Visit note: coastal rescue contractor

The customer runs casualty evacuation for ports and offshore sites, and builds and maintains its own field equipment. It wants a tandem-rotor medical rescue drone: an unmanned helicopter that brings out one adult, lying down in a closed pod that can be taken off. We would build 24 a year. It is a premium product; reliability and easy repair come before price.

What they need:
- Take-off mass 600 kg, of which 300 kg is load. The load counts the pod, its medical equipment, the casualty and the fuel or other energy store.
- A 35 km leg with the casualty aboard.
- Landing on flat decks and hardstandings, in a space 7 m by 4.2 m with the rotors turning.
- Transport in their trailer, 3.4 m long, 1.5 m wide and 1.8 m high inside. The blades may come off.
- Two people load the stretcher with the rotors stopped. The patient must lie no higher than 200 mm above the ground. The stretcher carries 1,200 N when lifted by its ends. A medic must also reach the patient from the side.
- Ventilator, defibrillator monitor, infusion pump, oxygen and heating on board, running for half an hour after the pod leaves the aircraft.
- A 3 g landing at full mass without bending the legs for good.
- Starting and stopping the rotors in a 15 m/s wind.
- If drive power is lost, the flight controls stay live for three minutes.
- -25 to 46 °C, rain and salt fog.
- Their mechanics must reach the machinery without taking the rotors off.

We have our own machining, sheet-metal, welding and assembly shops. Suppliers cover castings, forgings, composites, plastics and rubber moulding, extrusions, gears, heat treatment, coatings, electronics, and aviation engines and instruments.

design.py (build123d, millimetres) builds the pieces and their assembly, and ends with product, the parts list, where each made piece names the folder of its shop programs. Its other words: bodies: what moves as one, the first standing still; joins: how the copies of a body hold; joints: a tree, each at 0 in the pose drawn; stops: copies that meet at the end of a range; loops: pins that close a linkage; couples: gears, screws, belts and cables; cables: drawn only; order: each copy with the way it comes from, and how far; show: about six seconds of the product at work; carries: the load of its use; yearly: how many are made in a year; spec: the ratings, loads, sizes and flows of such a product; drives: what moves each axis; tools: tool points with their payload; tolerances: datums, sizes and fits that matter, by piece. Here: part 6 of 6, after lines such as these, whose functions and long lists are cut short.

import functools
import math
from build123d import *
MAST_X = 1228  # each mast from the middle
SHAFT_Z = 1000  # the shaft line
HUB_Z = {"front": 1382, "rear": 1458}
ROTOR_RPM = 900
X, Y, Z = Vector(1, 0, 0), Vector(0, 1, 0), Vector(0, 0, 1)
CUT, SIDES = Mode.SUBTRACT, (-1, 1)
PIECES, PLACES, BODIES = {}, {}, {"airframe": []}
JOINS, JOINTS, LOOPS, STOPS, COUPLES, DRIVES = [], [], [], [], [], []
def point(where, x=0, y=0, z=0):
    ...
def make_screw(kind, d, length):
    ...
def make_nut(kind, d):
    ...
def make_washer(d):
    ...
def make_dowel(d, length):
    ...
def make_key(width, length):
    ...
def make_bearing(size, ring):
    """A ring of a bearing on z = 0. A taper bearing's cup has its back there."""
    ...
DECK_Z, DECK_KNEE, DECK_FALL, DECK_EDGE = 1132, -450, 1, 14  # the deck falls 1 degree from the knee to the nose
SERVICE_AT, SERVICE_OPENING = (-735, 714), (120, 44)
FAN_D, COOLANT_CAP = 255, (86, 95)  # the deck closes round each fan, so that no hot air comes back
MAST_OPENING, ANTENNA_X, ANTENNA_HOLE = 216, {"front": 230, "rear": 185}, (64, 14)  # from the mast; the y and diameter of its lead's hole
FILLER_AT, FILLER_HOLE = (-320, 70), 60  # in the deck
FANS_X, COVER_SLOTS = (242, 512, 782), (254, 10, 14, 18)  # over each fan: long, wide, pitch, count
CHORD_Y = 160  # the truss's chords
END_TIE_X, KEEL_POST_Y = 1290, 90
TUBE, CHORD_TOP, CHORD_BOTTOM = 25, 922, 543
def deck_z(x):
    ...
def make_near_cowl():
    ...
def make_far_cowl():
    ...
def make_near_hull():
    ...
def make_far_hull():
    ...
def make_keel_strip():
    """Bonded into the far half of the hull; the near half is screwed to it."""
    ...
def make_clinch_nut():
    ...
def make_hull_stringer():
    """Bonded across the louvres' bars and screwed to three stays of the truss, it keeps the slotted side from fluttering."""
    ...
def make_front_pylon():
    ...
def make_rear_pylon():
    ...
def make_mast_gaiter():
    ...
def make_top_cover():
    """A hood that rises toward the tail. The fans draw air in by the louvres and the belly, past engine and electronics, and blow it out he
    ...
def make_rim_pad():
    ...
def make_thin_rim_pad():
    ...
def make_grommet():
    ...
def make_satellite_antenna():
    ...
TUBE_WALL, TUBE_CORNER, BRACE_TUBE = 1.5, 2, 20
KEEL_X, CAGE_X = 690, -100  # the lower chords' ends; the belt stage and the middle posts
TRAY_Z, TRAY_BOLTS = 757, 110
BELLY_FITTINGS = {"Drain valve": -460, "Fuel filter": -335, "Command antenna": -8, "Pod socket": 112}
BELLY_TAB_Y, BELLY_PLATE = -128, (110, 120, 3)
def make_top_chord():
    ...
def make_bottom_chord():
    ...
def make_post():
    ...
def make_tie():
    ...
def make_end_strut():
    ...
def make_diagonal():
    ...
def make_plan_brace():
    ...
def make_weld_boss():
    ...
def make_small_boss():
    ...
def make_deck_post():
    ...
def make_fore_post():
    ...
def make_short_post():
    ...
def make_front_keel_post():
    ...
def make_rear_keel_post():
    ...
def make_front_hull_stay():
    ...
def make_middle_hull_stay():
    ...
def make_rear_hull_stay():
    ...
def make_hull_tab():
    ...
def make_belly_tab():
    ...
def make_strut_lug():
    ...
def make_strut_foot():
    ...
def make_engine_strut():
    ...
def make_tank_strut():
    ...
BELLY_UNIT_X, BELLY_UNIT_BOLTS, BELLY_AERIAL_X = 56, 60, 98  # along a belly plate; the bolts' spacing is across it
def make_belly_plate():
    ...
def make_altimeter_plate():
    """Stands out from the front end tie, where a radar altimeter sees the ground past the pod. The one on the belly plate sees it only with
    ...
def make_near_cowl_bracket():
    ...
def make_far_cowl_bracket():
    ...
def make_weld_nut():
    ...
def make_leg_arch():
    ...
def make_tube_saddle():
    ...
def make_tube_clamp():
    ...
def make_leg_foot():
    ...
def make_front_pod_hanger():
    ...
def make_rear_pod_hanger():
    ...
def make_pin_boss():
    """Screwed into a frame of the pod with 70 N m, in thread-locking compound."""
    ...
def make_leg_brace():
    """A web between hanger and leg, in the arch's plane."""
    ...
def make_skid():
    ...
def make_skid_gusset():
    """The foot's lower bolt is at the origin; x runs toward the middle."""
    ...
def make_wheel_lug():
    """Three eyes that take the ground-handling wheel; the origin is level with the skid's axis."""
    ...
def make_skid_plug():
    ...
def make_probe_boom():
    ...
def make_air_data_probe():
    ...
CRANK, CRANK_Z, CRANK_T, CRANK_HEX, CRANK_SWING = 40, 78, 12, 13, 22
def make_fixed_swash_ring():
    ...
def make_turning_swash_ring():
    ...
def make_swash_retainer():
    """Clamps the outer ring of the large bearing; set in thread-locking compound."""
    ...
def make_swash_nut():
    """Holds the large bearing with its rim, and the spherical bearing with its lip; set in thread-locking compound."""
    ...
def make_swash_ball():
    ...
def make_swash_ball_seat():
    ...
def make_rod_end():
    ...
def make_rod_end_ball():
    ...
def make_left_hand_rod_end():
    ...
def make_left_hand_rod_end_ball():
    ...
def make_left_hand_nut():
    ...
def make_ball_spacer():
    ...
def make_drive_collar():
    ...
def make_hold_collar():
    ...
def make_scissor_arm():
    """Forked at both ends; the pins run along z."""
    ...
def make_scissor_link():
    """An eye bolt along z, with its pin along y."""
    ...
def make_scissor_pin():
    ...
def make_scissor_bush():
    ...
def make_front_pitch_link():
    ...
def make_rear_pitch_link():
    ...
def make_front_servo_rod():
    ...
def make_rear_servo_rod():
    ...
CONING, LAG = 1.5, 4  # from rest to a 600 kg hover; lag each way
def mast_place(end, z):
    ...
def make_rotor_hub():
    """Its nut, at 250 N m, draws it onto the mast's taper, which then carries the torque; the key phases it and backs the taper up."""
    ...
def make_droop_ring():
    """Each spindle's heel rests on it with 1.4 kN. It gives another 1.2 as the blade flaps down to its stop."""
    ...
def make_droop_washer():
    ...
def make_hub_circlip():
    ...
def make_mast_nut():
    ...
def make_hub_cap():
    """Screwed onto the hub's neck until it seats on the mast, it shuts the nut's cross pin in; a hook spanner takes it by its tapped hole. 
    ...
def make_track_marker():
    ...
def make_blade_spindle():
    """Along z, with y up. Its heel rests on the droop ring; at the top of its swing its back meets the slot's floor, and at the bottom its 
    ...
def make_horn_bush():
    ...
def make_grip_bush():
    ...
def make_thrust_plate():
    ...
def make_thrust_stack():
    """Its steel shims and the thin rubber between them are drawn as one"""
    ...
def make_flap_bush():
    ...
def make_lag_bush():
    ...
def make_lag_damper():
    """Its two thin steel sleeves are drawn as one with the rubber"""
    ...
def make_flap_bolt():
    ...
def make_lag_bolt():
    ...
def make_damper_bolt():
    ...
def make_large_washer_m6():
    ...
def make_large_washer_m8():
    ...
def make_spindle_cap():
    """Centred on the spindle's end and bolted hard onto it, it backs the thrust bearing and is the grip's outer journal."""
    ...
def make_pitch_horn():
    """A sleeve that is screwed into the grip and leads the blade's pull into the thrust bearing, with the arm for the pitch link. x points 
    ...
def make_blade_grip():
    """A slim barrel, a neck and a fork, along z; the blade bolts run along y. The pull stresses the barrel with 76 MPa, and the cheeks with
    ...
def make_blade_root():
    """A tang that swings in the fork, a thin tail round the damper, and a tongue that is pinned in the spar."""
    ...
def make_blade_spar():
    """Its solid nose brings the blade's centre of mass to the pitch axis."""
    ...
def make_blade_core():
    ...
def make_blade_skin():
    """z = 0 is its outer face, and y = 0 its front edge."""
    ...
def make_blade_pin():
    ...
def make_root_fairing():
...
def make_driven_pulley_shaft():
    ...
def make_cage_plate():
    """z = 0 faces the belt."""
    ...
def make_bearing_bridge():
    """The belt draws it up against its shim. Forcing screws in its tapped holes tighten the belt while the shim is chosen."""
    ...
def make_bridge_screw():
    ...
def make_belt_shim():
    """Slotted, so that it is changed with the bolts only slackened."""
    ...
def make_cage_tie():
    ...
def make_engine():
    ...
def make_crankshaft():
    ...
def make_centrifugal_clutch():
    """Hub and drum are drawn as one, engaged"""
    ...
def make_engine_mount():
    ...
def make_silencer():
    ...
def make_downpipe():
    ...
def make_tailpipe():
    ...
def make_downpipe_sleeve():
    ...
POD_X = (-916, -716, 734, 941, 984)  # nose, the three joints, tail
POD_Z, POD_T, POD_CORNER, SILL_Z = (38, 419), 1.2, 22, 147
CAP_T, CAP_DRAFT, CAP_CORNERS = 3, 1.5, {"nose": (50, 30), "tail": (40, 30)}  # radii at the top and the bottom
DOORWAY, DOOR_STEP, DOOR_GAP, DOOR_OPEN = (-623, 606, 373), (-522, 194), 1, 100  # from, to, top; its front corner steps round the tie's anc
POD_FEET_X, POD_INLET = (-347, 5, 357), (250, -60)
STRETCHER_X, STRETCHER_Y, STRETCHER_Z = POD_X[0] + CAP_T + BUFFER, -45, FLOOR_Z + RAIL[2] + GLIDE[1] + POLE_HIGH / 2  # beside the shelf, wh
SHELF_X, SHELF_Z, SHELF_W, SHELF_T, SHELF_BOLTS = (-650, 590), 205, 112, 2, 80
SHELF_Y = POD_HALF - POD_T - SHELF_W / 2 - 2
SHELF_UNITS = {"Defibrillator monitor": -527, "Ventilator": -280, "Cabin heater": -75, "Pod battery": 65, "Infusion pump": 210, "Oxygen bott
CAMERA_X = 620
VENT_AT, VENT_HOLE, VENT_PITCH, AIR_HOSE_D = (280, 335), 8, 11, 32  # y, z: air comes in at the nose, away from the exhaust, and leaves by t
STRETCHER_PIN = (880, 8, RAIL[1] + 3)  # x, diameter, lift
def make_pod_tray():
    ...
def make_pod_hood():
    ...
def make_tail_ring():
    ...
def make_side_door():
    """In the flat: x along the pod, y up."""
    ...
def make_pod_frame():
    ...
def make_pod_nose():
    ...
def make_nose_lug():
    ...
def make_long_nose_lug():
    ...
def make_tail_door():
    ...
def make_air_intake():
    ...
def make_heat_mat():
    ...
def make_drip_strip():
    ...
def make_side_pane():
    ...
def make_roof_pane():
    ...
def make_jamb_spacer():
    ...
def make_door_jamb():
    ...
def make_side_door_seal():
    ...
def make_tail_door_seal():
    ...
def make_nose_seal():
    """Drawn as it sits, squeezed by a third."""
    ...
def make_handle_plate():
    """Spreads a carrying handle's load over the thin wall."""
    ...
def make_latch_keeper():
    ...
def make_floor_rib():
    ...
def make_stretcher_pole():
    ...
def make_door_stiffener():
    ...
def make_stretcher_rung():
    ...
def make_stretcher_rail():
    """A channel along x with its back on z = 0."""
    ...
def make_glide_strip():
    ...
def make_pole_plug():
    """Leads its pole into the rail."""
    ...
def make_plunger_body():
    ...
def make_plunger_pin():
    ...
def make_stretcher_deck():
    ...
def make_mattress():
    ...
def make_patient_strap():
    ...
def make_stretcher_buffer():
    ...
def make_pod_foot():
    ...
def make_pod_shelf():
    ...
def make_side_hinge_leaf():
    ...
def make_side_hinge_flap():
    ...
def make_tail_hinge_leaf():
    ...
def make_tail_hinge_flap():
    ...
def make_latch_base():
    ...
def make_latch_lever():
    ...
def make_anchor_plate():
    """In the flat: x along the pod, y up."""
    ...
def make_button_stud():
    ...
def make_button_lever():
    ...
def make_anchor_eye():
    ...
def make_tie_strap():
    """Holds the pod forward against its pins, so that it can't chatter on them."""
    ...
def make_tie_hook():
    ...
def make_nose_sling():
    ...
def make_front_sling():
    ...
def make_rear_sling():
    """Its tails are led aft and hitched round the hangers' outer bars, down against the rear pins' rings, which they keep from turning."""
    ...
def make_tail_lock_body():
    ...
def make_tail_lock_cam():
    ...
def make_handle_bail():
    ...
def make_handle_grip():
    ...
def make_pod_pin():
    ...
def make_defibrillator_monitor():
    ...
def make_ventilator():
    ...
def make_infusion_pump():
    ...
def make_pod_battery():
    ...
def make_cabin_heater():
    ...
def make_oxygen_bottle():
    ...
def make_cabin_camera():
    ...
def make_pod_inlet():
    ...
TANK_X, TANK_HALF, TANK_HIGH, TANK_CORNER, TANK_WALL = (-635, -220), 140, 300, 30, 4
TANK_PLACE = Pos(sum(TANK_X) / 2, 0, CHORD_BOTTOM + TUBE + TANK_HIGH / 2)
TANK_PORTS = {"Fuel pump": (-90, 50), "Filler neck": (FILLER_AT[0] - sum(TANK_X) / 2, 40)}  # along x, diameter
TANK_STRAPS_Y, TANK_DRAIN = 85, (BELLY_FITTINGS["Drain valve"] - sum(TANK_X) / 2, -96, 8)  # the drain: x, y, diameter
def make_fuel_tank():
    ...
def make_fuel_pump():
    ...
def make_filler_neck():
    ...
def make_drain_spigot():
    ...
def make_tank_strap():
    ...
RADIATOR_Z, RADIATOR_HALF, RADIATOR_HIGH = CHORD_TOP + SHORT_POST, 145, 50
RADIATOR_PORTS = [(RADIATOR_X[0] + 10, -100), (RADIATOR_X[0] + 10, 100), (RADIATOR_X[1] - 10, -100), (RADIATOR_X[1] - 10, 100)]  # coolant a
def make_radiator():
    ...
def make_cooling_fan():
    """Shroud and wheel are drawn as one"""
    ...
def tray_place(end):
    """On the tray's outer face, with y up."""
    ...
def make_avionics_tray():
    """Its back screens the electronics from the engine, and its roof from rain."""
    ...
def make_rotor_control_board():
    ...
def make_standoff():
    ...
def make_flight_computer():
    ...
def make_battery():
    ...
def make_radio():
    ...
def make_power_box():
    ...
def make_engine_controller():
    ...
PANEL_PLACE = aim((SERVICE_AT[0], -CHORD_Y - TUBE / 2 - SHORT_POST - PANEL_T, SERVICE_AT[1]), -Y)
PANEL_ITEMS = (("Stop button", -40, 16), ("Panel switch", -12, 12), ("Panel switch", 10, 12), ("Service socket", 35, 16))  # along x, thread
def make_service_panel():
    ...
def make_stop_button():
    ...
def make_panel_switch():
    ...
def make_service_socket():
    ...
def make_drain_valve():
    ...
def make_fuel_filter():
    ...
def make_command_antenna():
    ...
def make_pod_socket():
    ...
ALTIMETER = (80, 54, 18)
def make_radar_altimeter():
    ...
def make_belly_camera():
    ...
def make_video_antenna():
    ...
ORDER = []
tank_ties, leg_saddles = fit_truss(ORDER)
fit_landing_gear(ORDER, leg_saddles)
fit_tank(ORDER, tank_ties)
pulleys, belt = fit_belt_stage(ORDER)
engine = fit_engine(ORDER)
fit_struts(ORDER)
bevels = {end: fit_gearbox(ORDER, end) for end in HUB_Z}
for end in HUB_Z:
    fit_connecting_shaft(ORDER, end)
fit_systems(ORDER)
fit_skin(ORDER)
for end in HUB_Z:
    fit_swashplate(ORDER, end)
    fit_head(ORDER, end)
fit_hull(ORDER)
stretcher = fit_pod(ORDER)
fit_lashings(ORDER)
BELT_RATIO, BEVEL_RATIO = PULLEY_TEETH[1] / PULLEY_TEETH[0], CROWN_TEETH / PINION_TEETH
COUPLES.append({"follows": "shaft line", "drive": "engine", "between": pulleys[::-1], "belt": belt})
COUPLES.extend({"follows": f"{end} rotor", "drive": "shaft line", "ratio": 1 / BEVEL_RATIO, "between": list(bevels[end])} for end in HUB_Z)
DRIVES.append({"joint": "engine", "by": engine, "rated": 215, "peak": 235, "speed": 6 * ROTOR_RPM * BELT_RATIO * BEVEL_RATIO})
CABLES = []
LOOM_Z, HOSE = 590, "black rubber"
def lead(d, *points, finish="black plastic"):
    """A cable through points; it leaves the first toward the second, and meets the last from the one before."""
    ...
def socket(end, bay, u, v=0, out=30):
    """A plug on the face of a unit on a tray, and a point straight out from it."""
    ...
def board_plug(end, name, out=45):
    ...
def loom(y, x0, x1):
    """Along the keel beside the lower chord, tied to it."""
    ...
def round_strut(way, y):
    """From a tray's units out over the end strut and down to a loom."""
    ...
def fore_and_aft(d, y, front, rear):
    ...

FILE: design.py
def lay_cables():
    power = lambda u, v: socket("rear", "wide", u, v, 45)
    fore_and_aft(10, -200, socket("front", "wide", 40, 0, 35), power(-65, -25))
    fore_and_aft(8, 200, board_plug("front", "supply", 75), power(65, -25))
    fore_and_aft(6, 212, socket("front", "computer", -40, 25, 60), power(65, 0))
    fore_and_aft(4, 222, socket("front", "computer", -40, -25, 70), socket("rear", "computer", 40, 25, 60))
    lead(10, (ENGINE_X + 505, -35, ENGINE_Z - 30), (615, -35, ENGINE_Z - 40), (655, -35, 620), (740, -35, 600), (850, -40, 660), (860, -45, 760), *power(0, -25)[::-1])
    lead(10, (ENGINE_X + 505, -20, ENGINE_Z - 45), (615, -20, ENGINE_Z - 55), (655, -18, 615), (740, 0, 600), (840, 50, 660), (850, 80, 770), *socket("rear", "narrow", 0, -25, 45)[::-1])
    lead(8, *power(-40, -25), (845, -105, 730), *board_plug("rear", "supply", 70)[::-1])
    lead(5, *power(35, -25), (815, 10, 750), *socket("rear", "computer", -40, 25, 45)[::-1])
    lead(6, *power(65, 25), (825, 40, 837), *socket("rear", "narrow", -20, 25, 45)[::-1])
    lead(5, *socket("front", "computer", 0, 25), (-800, -80, 755), *socket("front", "narrow", 0, -25)[::-1])
    for end, way in zip(HUB_Z, SIDES):
        box = mast_place(end, SHAFT_Z) * Rot(0, 0, 180 * (end == "rear"))
        at = lambda *xyz: point(box, *xyz)
        lead(4, *socket(end, "computer", -40, -5), point(tray_place(end), -10, -80, 90), *board_plug(end, "bus")[::-1])
        routes = ([at(250, 130, 20), at(330, 115, -90)], [at(30, -225, 45), at(150, -215, 0), at(260, -205, -40), at(340, -195, -110), at(370, -130, -200)],
                  [at(40, -236, 0), at(150, -228, -20), at(260, -220, -60), at(335, -205, -135), at(365, -120, -225)])
        for k, route in enumerate(routes):
            plug_at = [point(box * servo_place(k), 0, NECK_Z - CRANK_Z - SERVO_SIZE[1] + 22, -SERVO_SIZE[2] - w) for w in (10, 32)]
            lead(7, *plug_at, *route, *board_plug(end, f"servo {k + 1}", 60)[::-1])
        lead(4, at(PLUGS_X[1], 0, PLUG_Z + 19), at(PLUGS_X[1] + 8, 0, PLUG_Z + 28), at(170, 20, 92), at(260, 80, 50), at(345, 90, -100), at(385, 50, -240), *board_plug(end, "pickup", 70)[::-1])
        suction, delivery = [[point(box * OIL_UNIT_PLACE * port, 0, 0, w) for w in (20, 40)] for port in OIL_PORTS]
        lead(13, *[at(*(SUMP_PORT + Z * (FLANGE_Z - COVER_DEEP - HOSE_TAIL - w))) for w in (0, 20)], *suction[::-1], finish=HOSE)
        lead(13, *delivery, at(198, 83, 20), *[point(box * wall_port("Hose fitting"), 0, 0, HOSE_TAIL + w) for w in (60, 0)], finish=HOSE)
        x = way * MAST_X + ANTENNA_X[end]
        top = deck_z(x)
        run = [(x + 60, 85, 1095), (-900, 95, 1040), (-850, 90, 900)] if end == "front" else [(x - 30, 85, 1116), (1330, 125, 1119), (1130, 150, 1119), (1020, 135, 1100), (975, 130, 1000), (880, 125, 945), (862, 95, 890)]
        lead(3, (x, 32, top + 8), (x, 50, top + 12), (x, ANTENNA_HOLE[0], top + 3), (x, ANTENNA_HOLE[0], top - 5), *run, (way * 860, way * 60, 770), *socket(end, "computer", 20, 25, 70)[::-1], finish="grey plastic")
    tab = lambda name, z: (BELLY_FITTINGS[name], BELLY_TAB_Y, CHORD_BOTTOM + TUBE_CORNER + 12 + z)
    over_chord = lambda name, y, way: [(BELLY_FITTINGS[name] + way * 80, y, LOOM_Z + 6), (BELLY_FITTINGS[name] + way * 15, -160, LOOM_Z + 8), tab(name, 20), tab(name, 0)]
    lead(5, *socket("front", "narrow", 25, 0, 50), *round_strut(-1, -212), *loom(-212, -650, -150), *over_chord("Command antenna", -212, -1), finish="grey plastic")
    lead(8, *power(-65, 0), *round_strut(1, -214), *loom(-214, 650, 300), (215, -195, LOOM_Z), (165, -140, LOOM_Z + 8), (125, -128, 585), tab("Pod socket", 0))
    lead(8, tab("Pod socket", -47), tab("Pod socket", -65), (170, -115, 478), (228, -85, 490), (*POD_INLET, POD_Z[1] + 35), (*POD_INLET, POD_Z[1] + 11))
    rear_plate = KEEL_X - TUBE
    lead(4, *socket("front", "narrow", 25, 25, 60), *round_strut(-1, -223), *loom(-223, -650, 570), (625, -195, 595), (645, -120, 592), (645, -40, 588), (645, 0, 560), (660, 10, 530), (700, 35, 498),
         (760, 25, 500), (rear_plate + BELLY_AERIAL_X, 4, 522), finish="grey plastic")
    lead(4, *socket("rear", "computer", 0, -25), (775, 70, 620), (700, 70, 595), (648, 70, 575), (640, 70, 545), (665, 62, 530), (715, 52, 533), (721, 38, 533))
    lead(4, *socket("front", "computer", 0, -25), (-775, -60, 620), (-720, -30, 595), (-699, -10, 580), (-699, 0, 561))
    altimeter = [point(PLACES["Radar altimeter"][1], ALTIMETER[0] / 2 + w, -w / 4, ALTIMETER[2] / 2) for w in (24, 0)]
    lead(4, *socket("front", "computer", -20, -25, 80), (-890, 10, 700), (-960, 125, 750), (-1100, 130, 836), (-1200, 130, 880), (-END_TIE_X, 135, 890), (-1365, 145, 904), *altimeter)
    probe = PLACES["Air data probe"][0]
    lead(4, *socket("front", "computer", 40, -25), (-770, -115, 620), (-700, -110, 592), (-660, -110, 580), (-650, -112, 555), (-620, -120, 536), (-596, -170, 520), (-606, -215, 488), (-640, -270, 480), (-670, -315, 452),
         (-720, -365, 415), (-725, -430, 365), point(probe, -100, 30, -8), point(probe, -75, 3, -10), point(probe, -45, 0, -8), point(probe, -28, 0, -8))
    for k, (_, x, _) in enumerate(PANEL_ITEMS):
        y = -232 - 8 * k
        back = [point(PANEL_PLACE, x, 0, -w) for w in ((28, 24, 24, 20)[k], 45)]
        lead(4, *back, (SERVICE_AT[0] + x + 10, y, 660), *loom(y, -640, 650), (750, y, 640), (820, y + 15, 720), (855, -160, 810), *power(-65 + 20 * k, 30)[::-1])
    pump = point(TANK_PLACE, TANK_PORTS["Fuel pump"][0], 0, TANK_HIGH / 2 + 14)
    lead(5, pump + Y * 14, pump + Y * 60, (-520, 135, 878), (-500, 190, 850), (-440, 232, 680), *loom(232, -330, 650), *round_strut(1, 232), *power(40, 25)[::-1])
    lead(10, pump - Y * 14, pump - Y * 60, (-515, -135, 880), (-480, -190, 840), (-330, -195, 710), (-215, -170, 645), (-190, -130, 592), (-205, -128, 545), (-245, -150, 522), (-310, -172, 520),
         (BELLY_FITTINGS["Fuel filter"], BELLY_TAB_Y - 13, 522), finish=HOSE)
    lead(10, (BELLY_FITTINGS["Fuel filter"] + 13, BELLY_TAB_Y, 522), (-270, -120, 524), (-190, -100, 570), (-140, -90, 610), (0, -70, 625), (50, -60, 660), (ENGINE_X, -60, 665), finish=HOSE)
    drain = BELLY_FITTINGS["Drain valve"]
    lead(8, (drain, TANK_DRAIN[1], CHORD_BOTTOM + TUBE - 14), (drain, TANK_DRAIN[1] - 3, 535), (drain, BELLY_TAB_Y + 5, 520), finish=HOSE)
    for end in HUB_Z:
        earth = [point(tray_place(end), -CHORD_Y, TRAY_BOLTS, w) for w in (6, 50)]
        lead(8, *socket(end, "wide", -55, 10 + 25 * (end == "front"), 25), *earth[::-1], finish="tinned copper")
    lead(8, (140, -105, 690), (141, -135, 670), (145, -158, 620), (145, -CHORD_Y, CHORD_BOTTOM + TUBE), finish="tinned copper")
    for k, x in enumerate(FANS_X):
        y, z = -147, RADIATOR_Z + RADIATOR_HIGH + 30 - 10 * k
        lead(8, (x + 12, -FAN_D / 2 - 2, z), (x + 60, y, z), (x + 110, y, z), (920, y, z), (950, y, z), (1000 - 10 * k, -115, 1065), (950 - 10 * k, -100, 985 + 5 * k), (880, -85 - 9 * k, 940), (862, -72 - 9 * k, 880),
             *power(10 + 12 * k, 5)[::-1])
    oil_plug = lambda end: [point(PLACES["Oil unit"][end == "rear"], OIL_UNIT[0] / 2 + w, -95, -30) for w in (0, 40)]
    lead(6, *oil_plug("rear"), *power(25, 30)[::-1])
    lead(6, *oil_plug("front"), (-880, -170, 800), (-820, -188, 700), (-750, -188, 625), *loom(-188, -650, 650), *round_strut(1, -188)[::-1], *power(-45, 5)[::-1])
    (ax, ay), (bx, by), (cx, cy), (dx, dy) = RADIATOR_PORTS
    under = RADIATOR_Z - 20
    for x, y in ((ax, ay), (bx, by)):
        lead(22, (x, y, under), (x, y, 950), (x + 8, y * 0.95, 870), (x + 15, y * 0.7, 812), finish=HOSE)
    for x, y in ((cx, cy), (dx, dy)):
        lead(16, (x, y, under), (x - 25, y, 975), (820, y, 955), (700, y * 0.5 - 20, 950), (635, y * 0.15 - 35, 900), (622, y * 0.15 - 45, 820), (ENGINE_X + 505, y * 0.15 - 45, ENGINE_Z + 35), finish=HOSE)
    battery = lambda u: [(SHELF_UNITS["Pod battery"] + u, SHELF_Y - 30, SHELF_Z + 110 + w) for w in (0, 20)]
    lead(8, (*POD_INLET, POD_Z[1] - 16), (POD_INLET[0] - 5, POD_INLET[1] + 20, 378), (180, 100, 375), (125, 220, 365), *battery(50)[::-1])
    for k, (piece, high, u) in enumerate((("Defibrillator monitor", 105, -50), ("Ventilator", 105, -30), ("Cabin heater", 96, -10), ("Infusion pump", 80, 10))):
        x, top = SHELF_UNITS[piece], SHELF_Z + high
        lead(5, *battery(u), ((x + SHELF_UNITS["Pod battery"] + u) / 2, SHELF_Y - 48 + 6 * k, 362), (x, SHELF_Y - 30, top + 22), (x, SHELF_Y - 30, top))
    lead(AIR_HOSE_D, *[(x, *VENT_AT) for x in (POD_X[0] + CAP_T + 30, SHELF_X[0], SHELF_UNITS["Cabin heater"] - 50)], finish="grey plastic")
    regulator, breather = (SHELF_UNITS["Oxygen bottle"] - 133, SHELF_Y), (SHELF_UNITS["Ventilator"] + 90, SHELF_Y + 26)
    lead(6, (*regulator, SHELF_Z + 73), (*regulator, SHELF_Z + 110), (220, SHELF_Y + 36, 375), (-110, SHELF_Y + 36, 380), (*breather, SHELF_Z + 135), (*breather, SHELF_Z + 105), finish="white plastic")  # oxygen
    lead(4, *battery(30), (200, 230, 385), (500, 60, 405), (CAMERA_X - 50, 0, 410), (CAMERA_X - 28, 0, 410))


lay_cables()

if __name__ == "__main__":
    assembly = Compound(children=[
        *[at * make_bottom_chord() for at in PLACES["Bottom chord"]],  # Bottom chord
        *[at * make_post() for at in PLACES["Post"]],  # Post
        *[at * make_top_chord() for at in PLACES["Top chord"]],  # Top chord
        *[at * make_end_strut() for at in PLACES["End strut"]],  # End strut
        *[at * make_diagonal() for at in PLACES["Diagonal"]],  # Diagonal
        *[at * make_tie() for at in PLACES["Tie"]],  # Tie
        *[at * make_plan_brace() for at in PLACES["Plan brace"]],  # Plan brace
        *[at * make_small_boss() for at in PLACES["Small boss"]],  # Small boss
        *[at * make_belly_plate() for at in PLACES["Belly plate"]],  # Belly plate
        *[at * make_altimeter_plate() for at in PLACES["Altimeter plate"]],  # Altimeter plate
        *[at * make_strut_lug() for at in PLACES["Strut lug"]],  # Strut lug
        *[at * make_strut_foot() for at in PLACES["Strut foot"]],  # Strut foot
        *[at * make_weld_boss() for at in PLACES["Weld boss"]],  # Weld boss
        *[at * make_tube_saddle() for at in PLACES["Tube saddle"]],  # Tube saddle
        *[at * make_deck_post() for at in PLACES["Deck post"]],  # Deck post
        *[at * make_fore_post() for at in PLACES["Fore post"]],  # Fore post
        *[at * make_short_post() for at in PLACES["Short post"]],  # Short post
        *[at * make_hull_tab() for at in PLACES["Hull tab"]],  # Hull tab
        *[at * make_front_keel_post() for at in PLACES["Front keel post"]],  # Front keel post
        *[at * make_rear_keel_post() for at in PLACES["Rear keel post"]],  # Rear keel post
        *[at * make_front_hull_stay() for at in PLACES["Front hull stay"]],  # Front hull stay
        *[at * make_middle_hull_stay() for at in PLACES["Middle hull stay"]],  # Middle hull stay
        *[at * make_rear_hull_stay() for at in PLACES["Rear hull stay"]],  # Rear hull stay
        *[at * make_near_cowl_bracket() for at in PLACES["Near cowl bracket"]],  # Near cowl bracket
        *[at * make_weld_nut() for at in PLACES["Weld nut"]],  # Weld nut
        *[at * make_far_cowl_bracket() for at in PLACES["Far cowl bracket"]],  # Far cowl bracket
        *[at * make_belly_tab() for at in PLACES["Belly tab"]],  # Belly tab
        *[at * make_leg_arch() for at in PLACES["Leg arch"]],  # Leg arch
        *[at * make_front_pod_hanger() for at in PLACES["Front pod hanger"]],  # Front pod hanger
        *[at * make_leg_brace() for at in PLACES["Leg brace"]],  # Leg brace
        *[at * make_leg_foot() for at in PLACES["Leg foot"]],  # Leg foot
        *[at * make_tube_clamp() for at in PLACES["Tube clamp"]],  # Tube clamp
        *[at * make_screw("Cap", 8, 35) for at in PLACES["Cap screw M8x35, thread lock"]],  # Cap screw M8x35, thread lock
        *[at * make_probe_boom() for at in PLACES["Probe boom"]],  # Probe boom
        *[at * make_screw("Cap", 8, 40) for at in PLACES["Cap screw M8x40, thread lock"]],  # Cap screw M8x40, thread lock
        *[at * make_air_data_probe() for at in PLACES["Air data probe"]],  # Air data probe
        *[at * make_screw("Button", 5, 10) for at in PLACES["Button screw M5x10, nylon patch"]],  # Button screw M5x10, nylon patch
        *[at * make_rear_pod_hanger() for at in PLACES["Rear pod hanger"]],  # Rear pod hanger
        *[at * make_skid() for at in PLACES["Skid"]],  # Skid
        *[at * make_skid_gusset() for at in PLACES["Skid gusset"]],  # Skid gusset
        *[at * make_wheel_lug() for at in PLACES["Wheel lug"]],  # Wheel lug
        *[at * make_skid_plug() for at in PLACES["Skid plug"]],  # Skid plug
        *[at * make_screw("Cap", 10, 45) for at in PLACES["Cap screw M10x45, thread lock"]],  # Cap screw M10x45, thread lock
        *[at * make_nut("Lock", 10) for at in PLACES["Lock nut M10"]],  # Lock nut M10
        *[at * make_fuel_tank() for at in PLACES["Fuel tank"]],  # Fuel tank
        *[at * make_fuel_pump() for at in PLACES["Fuel pump"]],  # Fuel pump
        *[at * make_filler_neck() for at in PLACES["Filler neck"]],  # Filler neck
        *[at * make_drain_spigot() for at in PLACES["Drain spigot"]],  # Drain spigot
        *[at * make_tank_strap() for at in PLACES["Tank strap"]],  # Tank strap
        *[at * make_cage_plate() for at in PLACES["Cage plate"]],  # Cage plate
        *[at * make_driven_pulley_shaft() for at in PLACES["Driven pulley shaft"]],  # Driven pulley shaft

        *[at * make_key(14, 80) for at in PLACES["Key 14x80"]],  # Key 14x80
        *[at * make_freewheel() for at in PLACES["Freewheel"]],  # Freewheel
        *[at * make_driven_pulley() for at in PLACES["Driven pulley"]],  # Driven pulley
        *[at * make_bearing("6207", "outer") for at in PLACES["Bearing 6207 outer ring"]],  # Bearing 6207 outer ring
        *[at * make_bearing("6207", "inner") for at in PLACES["Bearing 6207 inner ring"]],  # Bearing 6207 inner ring
        *[at * make_engine_pulley_shaft() for at in PLACES["Engine pulley shaft"]],  # Engine pulley shaft
        *[at * make_engine_pulley() for at in PLACES["Engine pulley"]],  # Engine pulley
        *[at * make_toothed_belt() for at in PLACES["Toothed belt"]],  # Toothed belt
        *[at * make_cage_tie() for at in PLACES["Cage tie"]],  # Cage tie
        *[at * make_bearing_bridge() for at in PLACES["Bearing bridge"]],  # Bearing bridge
        *[at * make_belt_shim() for at in PLACES["Belt shim"]],  # Belt shim
        *[at * make_bridge_screw() for at in PLACES["Bridge screw"]],  # Bridge screw
        *[at * make_key(8, 32) for at in PLACES["Key 8x32"]],  # Key 8x32
        *[at * make_drive_flange() for at in PLACES["Drive flange"]],  # Drive flange
        *[at * make_dowel(6, 36) for at in PLACES["Dowel 6x36"]],  # Dowel 6x36
        *[at * make_shaft_washer() for at in PLACES["Shaft washer"]],  # Shaft washer
        *[at * make_screw("Countersunk", 10, 25) for at in PLACES["Countersunk screw M10x25, thread lock"]],  # Countersunk screw M10x25, thread lock
        *[at * make_engine_mount() for at in PLACES["Engine mount"]],  # Engine mount
        *[at * make_engine() for at in PLACES["Engine"]],  # Engine
        *[at * make_crankshaft() for at in PLACES["Crankshaft"]],  # Crankshaft
        *[at * make_centrifugal_clutch() for at in PLACES["Centrifugal clutch"]],  # Centrifugal clutch
        *[at * make_screw("Cap", 10, 20) for at in PLACES["Cap screw M10x20, thread lock"]],  # Cap screw M10x20, thread lock
        *[at * make_silencer() for at in PLACES["Silencer"]],  # Silencer
        *[at * make_downpipe() for at in PLACES["Downpipe"]],  # Downpipe
        *[at * make_tailpipe() for at in PLACES["Tailpipe"]],  # Tailpipe
        *[at * make_downpipe_sleeve() for at in PLACES["Downpipe sleeve"]],  # Downpipe sleeve
        *[at * make_screw("Cap", 8, 20) for at in PLACES["Cap screw M8x20, thread lock"]],  # Cap screw M8x20, thread lock
        *[at * make_engine_strut() for at in PLACES["Engine strut"]],  # Engine strut
        *[at * make_screw("Cap", 10, 25) for at in PLACES["Cap screw M10x25, thread lock"]],  # Cap screw M10x25, thread lock
        *[at * make_tank_strut() for at in PLACES["Tank strut"]],  # Tank strut
        *[at * make_gearbox_housing() for at in PLACES["Gearbox housing"]],  # Gearbox housing
        *[at * make_front_mast() for at in PLACES["Front mast"]],  # Front mast
        *[at * make_key(14, 45) for at in PLACES["Key 14x45"]],  # Key 14x45
        *[at * make_gear_hub() for at in PLACES["Gear hub"]],  # Gear hub
        *[at * make_crown_gear() for at in PLACES["Crown gear"]],  # Crown gear
        *[at * make_bearing("32009", "outer") for at in PLACES["Bearing 32009 outer ring"]],  # Bearing 32009 outer ring
        *[at * make_bearing("32009", "inner") for at in PLACES["Bearing 32009 inner ring"]],  # Bearing 32009 inner ring
        *[at * make_gearbox_cover() for at in PLACES["Gearbox cover"]],  # Gearbox cover
        *[at * make_cover_o_ring() for at in PLACES["Cover O-ring"]],  # Cover O-ring
        *[at * make_mast_shim() for at in PLACES["Mast shim"]],  # Mast shim
        *[at * make_drain_plug() for at in PLACES["Drain plug"]],  # Drain plug
        *[at * make_hose_fitting() for at in PLACES["Hose fitting"]],  # Hose fitting
        *[at * make_screw("Cap", 6, 20) for at in PLACES["Cap screw M6x20, thread lock"]],  # Cap screw M6x20, thread lock
        *[at * make_mast_seal() for at in PLACES["Mast seal"]],  # Mast seal
        *[at * make_sight_glass() for at in PLACES["Sight glass"]],  # Sight glass
        *[at * make_pinion_shaft() for at in PLACES["Pinion shaft"]],  # Pinion shaft
        *[at * make_bevel_pinion() for at in PLACES["Bevel pinion"]],  # Bevel pinion
        *[at * make_bearing("32006", "outer") for at in PLACES["Bearing 32006 outer ring"]],  # Bearing 32006 outer ring
        *[at * make_bearing("32006", "inner") for at in PLACES["Bearing 32006 inner ring"]],  # Bearing 32006 inner ring
        *[at * make_pinion_spacer() for at in PLACES["Pinion spacer"]],  # Pinion spacer
        *[at * make_input_cartridge() for at in PLACES["Input cartridge"]],  # Input cartridge
        *[at * make_input_seal() for at in PLACES["Input seal"]],  # Input seal
        *[at * make_cartridge_shim() for at in PLACES["Cartridge shim"]],  # Cartridge shim
        *[at * make_cartridge_o_ring() for at in PLACES["Cartridge O-ring"]],  # Cartridge O-ring
        *[at * make_breather() for at in PLACES["Breather"]],  # Breather
        *[at * make_speed_pickup() for at in PLACES["Speed pickup"]],  # Speed pickup
        *[at * make_servo_bracket() for at in PLACES["Servo bracket"]],  # Servo bracket
        *[at * make_servo() for at in PLACES["Servo"]],  # Servo
        *[at * make_servo_output() for at in PLACES["Servo output"]],  # Servo output
        *[at * make_screw("Button", 5, 16) for at in PLACES["Button screw M5x16, nylon patch"]],  # Button screw M5x16, nylon patch
        *[at * make_servo_crank() for at in PLACES["Servo crank"]],  # Servo crank
        *[at * make_crank_washer() for at in PLACES["Crank washer"]],  # Crank washer
        *[at * make_screw("Button", 6, 12) for at in PLACES["Button screw M6x12, nylon patch"]],  # Button screw M6x12, nylon patch
        *[at * make_front_servo_rod() for at in PLACES["Front servo rod"]],  # Front servo rod
        *[at * make_nut("Thin", 6) for at in PLACES["Thin nut M6"]],  # Thin nut M6
        *[at * make_rod_end() for at in PLACES["Rod end"]],  # Rod end
        *[at * make_rod_end_ball() for at in PLACES["Rod end ball"]],  # Rod end ball
        *[at * make_ball_spacer() for at in PLACES["Ball spacer"]],  # Ball spacer
        *[at * make_screw("Cap", 6, 25) for at in PLACES["Cap screw M6x25, thread lock"]],  # Cap screw M6x25, thread lock
        *[at * make_front_swash_guide() for at in PLACES["Front swash guide"]],  # Front swash guide
        *[at * make_oil_unit() for at in PLACES["Oil unit"]],  # Oil unit
        *[at * make_screw("Cap", 6, 12) for at in PLACES["Cap screw M6x12, thread lock"]],  # Cap screw M6x12, thread lock
        *[at * make_rear_mast() for at in PLACES["Rear mast"]],  # Rear mast
        *[at * make_rear_servo_rod() for at in PLACES["Rear servo rod"]],  # Rear servo rod
        *[at * make_rear_swash_guide() for at in PLACES["Rear swash guide"]],  # Rear swash guide
        *[at * make_front_drive_tube() for at in PLACES["Front drive tube"]],  # Front drive tube
        *[at * make_tube_flange() for at in PLACES["Tube flange"]],  # Tube flange
        *[at * make_disc_coupling() for at in PLACES["Disc coupling"]],  # Disc coupling
        *[at * make_coupling_screw() for at in PLACES["Coupling screw"]],  # Coupling screw
        *[at * make_rear_drive_tube() for at in PLACES["Rear drive tube"]],  # Rear drive tube
        *[at * make_radiator() for at in PLACES["Radiator"]],  # Radiator
        *[at * make_screw("Button", 5, 12) for at in PLACES["Button screw M5x12, nylon patch"]],  # Button screw M5x12, nylon patch
        *[at * make_cooling_fan() for at in PLACES["Cooling fan"]],  # Cooling fan
        *[at * make_avionics_tray() for at in PLACES["Avionics tray"]],  # Avionics tray
        *[at * make_flight_computer() for at in PLACES["Flight computer"]],  # Flight computer
        *[at * make_battery() for at in PLACES["Battery"]],  # Battery
        *[at * make_radio() for at in PLACES["Radio"]],  # Radio
        *[at * make_standoff() for at in PLACES["Standoff"]],  # Standoff
        *[at * make_screw("Cap", 3, 8) for at in PLACES["Cap screw M3x8, thread lock"]],  # Cap screw M3x8, thread lock
        *[at * make_rotor_control_board() for at in PLACES["Rotor control board"]],  # Rotor control board
        *[at * make_screw("Cap", 3, 6) for at in PLACES["Cap screw M3x6, thread lock"]],  # Cap screw M3x6, thread lock
        *[at * make_power_box() for at in PLACES["Power box"]],  # Power box
        *[at * make_engine_controller() for at in PLACES["Engine controller"]],  # Engine controller
        *[at * make_service_panel() for at in PLACES["Service panel"]],  # Service panel
        *[at * make_stop_button() for at in PLACES["Stop button"]],  # Stop button
        *[at * make_panel_switch() for at in PLACES["Panel switch"]],  # Panel switch
        *[at * make_service_socket() for at in PLACES["Service socket"]],  # Service socket
        *[at * make_drain_valve() for at in PLACES["Drain valve"]],  # Drain valve
        *[at * make_fuel_filter() for at in PLACES["Fuel filter"]],  # Fuel filter
        *[at * make_command_antenna() for at in PLACES["Command antenna"]],  # Command antenna
        *[at * make_pod_socket() for at in PLACES["Pod socket"]],  # Pod socket
        *[at * make_radar_altimeter() for at in PLACES["Radar altimeter"]],  # Radar altimeter
        *[at * make_belly_camera() for at in PLACES["Belly camera"]],  # Belly camera
        *[at * make_video_antenna() for at in PLACES["Video antenna"]],  # Video antenna
        *[at * make_near_cowl() for at in PLACES["Near cowl"]],  # Near cowl
        *[at * make_far_cowl() for at in PLACES["Far cowl"]],  # Far cowl
        *[at * make_top_cover() for at in PLACES["Top cover"]],  # Top cover
        *[at * make_screw("Button", 4, 8) for at in PLACES["Button screw M4x8, nylon patch"]],  # Button screw M4x8, nylon patch
        *[at * make_satellite_antenna() for at in PLACES["Satellite antenna"]],  # Satellite antenna
        *[at * make_grommet() for at in PLACES["Grommet"]],  # Grommet
        *[at * make_front_pylon() for at in PLACES["Front pylon"]],  # Front pylon
        *[at * make_mast_gaiter() for at in PLACES["Mast gaiter"]],  # Mast gaiter
        *[at * make_rear_pylon() for at in PLACES["Rear pylon"]],  # Rear pylon
        *[at * make_hold_collar() for at in PLACES["Hold collar"]],  # Hold collar
        *[at * make_scissor_arm() for at in PLACES["Scissor arm"]],  # Scissor arm
        *[at * make_scissor_bush() for at in PLACES["Scissor bush"]],  # Scissor bush
        *[at * make_scissor_pin() for at in PLACES["Scissor pin"]],  # Scissor pin
        *[at * make_scissor_link() for at in PLACES["Scissor link"]],  # Scissor link
        *[at * make_screw("Set", 5, 6) for at in PLACES["Set screw M5x6, thread lock"]],  # Set screw M5x6, thread lock
        *[at * make_screw("Cap", 5, 25) for at in PLACES["Cap screw M5x25, thread lock"]],  # Cap screw M5x25, thread lock
        *[at * make_fixed_swash_ring() for at in PLACES["Fixed swash ring"]],  # Fixed swash ring
        *[at * make_swash_ball_seat() for at in PLACES["Swash ball seat"]],  # Swash ball seat
        *[at * make_swash_ball() for at in PLACES["Swash ball"]],  # Swash ball
        *[at * make_turning_swash_ring() for at in PLACES["Turning swash ring"]],  # Turning swash ring
        *[at * make_bearing("6814", "outer") for at in PLACES["Bearing 6814 outer ring"]],  # Bearing 6814 outer ring
        *[at * make_bearing("6814", "inner") for at in PLACES["Bearing 6814 inner ring"]],  # Bearing 6814 inner ring
        *[at * make_swash_retainer() for at in PLACES["Swash retainer"]],  # Swash retainer
        *[at * make_swash_nut() for at in PLACES["Swash nut"]],  # Swash nut
        *[at * make_drive_collar() for at in PLACES["Drive collar"]],  # Drive collar
        *[at * make_rotor_hub() for at in PLACES["Rotor hub"]],  # Rotor hub
        *[at * make_droop_ring() for at in PLACES["Droop ring"]],  # Droop ring
        *[at * make_droop_washer() for at in PLACES["Droop washer"]],  # Droop washer
        *[at * make_hub_circlip() for at in PLACES["Hub circlip"]],  # Hub circlip
        *[at * make_blade_spindle() for at in PLACES["Blade spindle"]],  # Blade spindle
        *[at * make_flap_bush() for at in PLACES["Flap bush"]],  # Flap bush
        *[at * make_flap_bolt() for at in PLACES["Flap bolt"]],  # Flap bolt
        *[at * make_large_washer_m8() for at in PLACES["Large washer M8"]],  # Large washer M8
        *[at * make_nut("Lock", 8) for at in PLACES["Lock nut M8"]],  # Lock nut M8
        *[at * make_pitch_horn() for at in PLACES["Pitch horn"]],  # Pitch horn
        *[at * make_blade_grip() for at in PLACES["Blade grip"]],  # Blade grip
        *[at * make_horn_bush() for at in PLACES["Horn bush"]],  # Horn bush
        *[at * make_grip_bush() for at in PLACES["Grip bush"]],  # Grip bush
        *[at * make_thrust_plate() for at in PLACES["Thrust plate"]],  # Thrust plate
        *[at * make_thrust_stack() for at in PLACES["Thrust stack"]],  # Thrust stack
        *[at * make_spindle_cap() for at in PLACES["Spindle cap"]],  # Spindle cap
        *[at * make_screw("Cap", 12, 30) for at in PLACES["Cap screw M12x30, thread lock"]],  # Cap screw M12x30, thread lock
        *[at * make_dowel(4, 8) for at in PLACES["Dowel 4x8"]],  # Dowel 4x8
        *[at * make_key(8, 45) for at in PLACES["Key 8x45"]],  # Key 8x45
        *[at * make_washer(20) for at in PLACES["Washer M20"]],  # Washer M20
        *[at * make_mast_nut() for at in PLACES["Mast nut"]],  # Mast nut
        *[at * make_dowel(4, 32) for at in PLACES["Dowel 4x32"]],  # Dowel 4x32
        *[at * make_hub_cap() for at in PLACES["Hub cap"]],  # Hub cap
        *[at * make_track_marker() for at in PLACES["Track marker"]],  # Track marker
        *[at * make_front_pitch_link() for at in PLACES["Front pitch link"]],  # Front pitch link
        *[at * make_left_hand_nut() for at in PLACES["Left-hand nut"]],  # Left-hand nut
        *[at * make_left_hand_rod_end() for at in PLACES["Left-hand rod end"]],  # Left-hand rod end
        *[at * make_left_hand_rod_end_ball() for at in PLACES["Left-hand rod end ball"]],  # Left-hand rod end ball
        *[at * make_blade_root() for at in PLACES["Blade root"]],  # Blade root
        *[at * make_root_fairing() for at in PLACES["Root fairing"]],  # Root fairing
        *[at * make_blade_spar() for at in PLACES["Blade spar"]],  # Blade spar
        *[at * make_blade_core() for at in PLACES["Blade core"]],  # Blade core
        *[at * make_blade_tip() for at in PLACES["Blade tip"]],  # Blade tip
        *[at * make_blade_pin() for at in PLACES["Blade pin"]],  # Blade pin
        *[at * make_blade_skin() for at in PLACES["Blade skin"]],  # Blade skin
        *[at * make_lag_bush() for at in PLACES["Lag bush"]],  # Lag bush
        *[at * make_lag_damper() for at in PLACES["Lag damper"]],  # Lag damper
        *[at * make_lag_bolt() for at in PLACES["Lag bolt"]],  # Lag bolt
        *[at * make_large_washer_m6() for at in PLACES["Large washer M6"]],  # Large washer M6
        *[at * make_nut("Lock", 6) for at in PLACES["Lock nut M6"]],  # Lock nut M6
        *[at * make_damper_bolt() for at in PLACES["Damper bolt"]],  # Damper bolt
        *[at * make_rear_pitch_link() for at in PLACES["Rear pitch link"]],  # Rear pitch link
        *[at * make_far_hull() for at in PLACES["Far hull"]],  # Far hull
        *[at * make_hull_stringer() for at in PLACES["Hull stringer"]],  # Hull stringer
        *[at * make_rim_pad() for at in PLACES["Rim pad"]],  # Rim pad
        *[at * make_thin_rim_pad() for at in PLACES["Thin rim pad"]],  # Thin rim pad
        *[at * make_keel_strip() for at in PLACES["Keel strip"]],  # Keel strip
        *[at * make_clinch_nut() for at in PLACES["Clinch nut"]],  # Clinch nut
        *[at * make_screw("Button", 5, 8) for at in PLACES["Button screw M5x8, nylon patch"]],  # Button screw M5x8, nylon patch
        *[at * make_screw("Cap", 5, 10) for at in PLACES["Cap screw M5x10, thread lock"]],  # Cap screw M5x10, thread lock
        *[at * make_near_hull() for at in PLACES["Near hull"]],  # Near hull
        *[at * make_pod_tray() for at in PLACES["Pod tray"]],  # Pod tray
        *[at * make_floor_rib() for at in PLACES["Floor rib"]],  # Floor rib
        *[at * make_pod_frame() for at in PLACES["Pod frame"]],  # Pod frame
        *[at * make_pod_hood() for at in PLACES["Pod hood"]],  # Pod hood
        *[at * make_nose_lug() for at in PLACES["Nose lug"]],  # Nose lug
        *[at * make_long_nose_lug() for at in PLACES["Long nose lug"]],  # Long nose lug
        *[at * make_jamb_spacer() for at in PLACES["Jamb spacer"]],  # Jamb spacer
        *[at * make_door_jamb() for at in PLACES["Door jamb"]],  # Door jamb
        *[at * make_tail_ring() for at in PLACES["Tail ring"]],  # Tail ring
        *[at * make_stretcher_rail() for at in PLACES["Stretcher rail"]],  # Stretcher rail
        *[at * make_plunger_body() for at in PLACES["Plunger body"]],  # Plunger body
        *[at * make_plunger_pin() for at in PLACES["Plunger pin"]],  # Plunger pin
        *[at * make_pod_shelf() for at in PLACES["Pod shelf"]],  # Pod shelf
        *[at * make_side_door() for at in PLACES["Side door"]],  # Side door
        *[at * make_door_stiffener() for at in PLACES["Door stiffener"]],  # Door stiffener
        *[at * make_latch_keeper() for at in PLACES["Latch keeper"]],  # Latch keeper
        *[at * make_side_hinge_leaf() for at in PLACES["Side hinge leaf"]],  # Side hinge leaf
        *[at * make_side_hinge_flap() for at in PLACES["Side hinge flap"]],  # Side hinge flap
        *[at * make_side_door_seal() for at in PLACES["Side door seal"]],  # Side door seal
        *[at * make_side_pane() for at in PLACES["Side pane"]],  # Side pane
        *[at * make_handle_bail() for at in PLACES["Handle bail"]],  # Handle bail
        *[at * make_handle_grip() for at in PLACES["Handle grip"]],  # Handle grip
        *[at * make_roof_pane() for at in PLACES["Roof pane"]],  # Roof pane
        *[at * make_heat_mat() for at in PLACES["Heat mat"]],  # Heat mat
        *[at * make_drip_strip() for at in PLACES["Drip strip"]],  # Drip strip
        *[at * make_glide_strip() for at in PLACES["Glide strip"]],  # Glide strip
        *[at * make_anchor_plate() for at in PLACES["Anchor plate"]],  # Anchor plate
        *[at * make_screw("Button", 4, 16) for at in PLACES["Button screw M4x16, nylon patch"]],  # Button screw M4x16, nylon patch
        *[at * make_nut("Lock", 4) for at in PLACES["Lock nut M4"]],  # Lock nut M4
        *[at * make_button_stud() for at in PLACES["Button stud"]],  # Button stud
        *[at * make_button_lever() for at in PLACES["Button lever"]],  # Button lever
        *[at * make_latch_base() for at in PLACES["Latch base"]],  # Latch base
        *[at * make_latch_lever() for at in PLACES["Latch lever"]],  # Latch lever
        *[at * make_screw("Button", 4, 12) for at in PLACES["Button screw M4x12, nylon patch"]],  # Button screw M4x12, nylon patch
        *[at * make_handle_plate() for at in PLACES["Handle plate"]],  # Handle plate
        *[at * make_defibrillator_monitor() for at in PLACES["Defibrillator monitor"]],  # Defibrillator monitor
        *[at * make_ventilator() for at in PLACES["Ventilator"]],  # Ventilator
        *[at * make_cabin_heater() for at in PLACES["Cabin heater"]],  # Cabin heater
        *[at * make_pod_battery() for at in PLACES["Pod battery"]],  # Pod battery
        *[at * make_infusion_pump() for at in PLACES["Infusion pump"]],  # Infusion pump
        *[at * make_oxygen_bottle() for at in PLACES["Oxygen bottle"]],  # Oxygen bottle
        *[at * make_cabin_camera() for at in PLACES["Cabin camera"]],  # Cabin camera
        *[at * make_screw("Button", 4, 10) for at in PLACES["Button screw M4x10, nylon patch"]],  # Button screw M4x10, nylon patch
        *[at * make_pod_inlet() for at in PLACES["Pod inlet"]],  # Pod inlet
        *[at * make_nut("Thin", 20) for at in PLACES["Thin nut M20"]],  # Thin nut M20
        *[at * make_pod_foot() for at in PLACES["Pod foot"]],  # Pod foot
        *[at * make_pod_nose() for at in PLACES["Pod nose"]],  # Pod nose
        *[at * make_stretcher_buffer() for at in PLACES["Stretcher buffer"]],  # Stretcher buffer
        *[at * make_air_intake() for at in PLACES["Air intake"]],  # Air intake
        *[at * make_nose_seal() for at in PLACES["Nose seal"]],  # Nose seal
        *[at * make_pin_boss() for at in PLACES["Pin boss"]],  # Pin boss
        *[at * make_stretcher_pole() for at in PLACES["Stretcher pole"]],  # Stretcher pole
        *[at * make_stretcher_rung() for at in PLACES["Stretcher rung"]],  # Stretcher rung
        *[at * make_stretcher_deck() for at in PLACES["Stretcher deck"]],  # Stretcher deck
        *[at * make_pole_plug() for at in PLACES["Pole plug"]],  # Pole plug
        *[at * make_mattress() for at in PLACES["Mattress"]],  # Mattress
        *[at * make_patient_strap() for at in PLACES["Patient strap"]],  # Patient strap
        *[at * make_tail_door_seal() for at in PLACES["Tail door seal"]],  # Tail door seal
        *[at * make_tail_door() for at in PLACES["Tail door"]],  # Tail door
        *[at * make_tail_lock_body() for at in PLACES["Tail lock body"]],  # Tail lock body
        *[at * make_tail_lock_cam() for at in PLACES["Tail lock cam"]],  # Tail lock cam
        *[at * make_tail_hinge_leaf() for at in PLACES["Tail hinge leaf"]],  # Tail hinge leaf
        *[at * make_tail_hinge_flap() for at in PLACES["Tail hinge flap"]],  # Tail hinge flap
        *[at * make_pod_pin() for at in PLACES["Pod pin"]],  # Pod pin
        *[at * make_nose_sling() for at in PLACES["Nose sling"]],  # Nose sling
        *[at * make_front_sling() for at in PLACES["Front sling"]],  # Front sling
        *[at * make_rear_sling() for at in PLACES["Rear sling"]],  # Rear sling
        *[at * make_anchor_eye() for at in PLACES["Anchor eye"]],  # Anchor eye
        *[at * make_tie_hook() for at in PLACES["Tie hook"]],  # Tie hook
        *[at * make_tie_strap() for at in PLACES["Tie strap"]],  # Tie strap
    ])

coning = lambda angle: {f"{end} blade {k + 1} flap": angle for end in HUB_Z for k in range(3)}
cranks = lambda *angles: {f"{end} servo {k + 1}": angle for end in HUB_Z for k, angle in enumerate(angles)}
TURN = 360 * BELT_RATIO * BEVEL_RATIO  # of the engine, for one of the rotors

product = {
    "name": "Tandem-rotor medical rescue drone",
    "yearly": 24,
    "pieces": PIECES, "bodies": BODIES, "joins": JOINS, "joints": JOINTS, "loops": LOOPS, "stops": STOPS, "couples": COUPLES, "drives": DRIVES, "cables": CABLES, "order": ORDER,
    "tolerances": {"together": [["Blade root", "Blade spar"], ["Blade grip", "Pitch horn"]]},
    "tools": [{"on": stretcher, "at": [0, STRETCHER_Y, STRETCHER_Z], "payload_kg": 300}],  # the rated load, which includes pod and fuel, all put on the stretcher
    "carries": [{"on": [stretcher], "newtons": 1200}],
    "show": [
        {"move": {"tail lock": 90, "front latch": 90, "rear latch": 90}, "seconds": 0.3},
        {"move": {"tail door": DOOR_OPEN, "side door": DOOR_OPEN}, "seconds": 0.6},
        {"move": {"stretcher pin": STRETCHER_PIN[2]}, "seconds": 0.2},
        {"move": {"stretcher": 1100}, "seconds": 0.6},
        {"move": {"stretcher": 0}, "seconds": 0.6},
        {"move": {"stretcher pin": 0}, "seconds": 0.2},
        {"move": {"tail door": 0, "side door": 0}, "seconds": 0.6},
        {"move": {"tail lock": 0, "front latch": 0, "rear latch": 0}, "seconds": 0.3},
        {"move": {"engine": TURN / 6, **cranks(-8, -8, -8)}, "seconds": 0.5, "steady": True},
        {"move": {"engine": TURN / 2, **cranks(16, 16, 16), **coning(CONING)}, "seconds": 0.9, "steady": True},
        {"move": {"engine": 5 * TURN / 6, **cranks(16, -2, -2)}, "seconds": 0.9, "steady": True},
        {"move": {"engine": TURN, **cranks(0, 0, 0), **coning(0)}, "seconds": 0.5, "steady": True}],
    "spec": {"grams": 355000,  # dry, with the pod: an estimate, from 600 kg at take-off
             "volts": 28, "ambient": 46, "celsius": [-25, 46], "use": "vehicle, outdoor", "rpm": ROTOR_RPM,
             "loads": [{"on": f"Rotor hub-{k + 1}", "newtons": 2950, "way": [0, 0, 1]} for k in range(2)],
             "flows": [{"of": "petrol", "bar": 0.2, "bore": 5, "in": [*FILLER_AT, DECK_Z - 40], "out": [BELLY_FITTINGS["Drain valve"], TANK_DRAIN[1], CHORD_BOTTOM + TUBE - 12]}]},
}
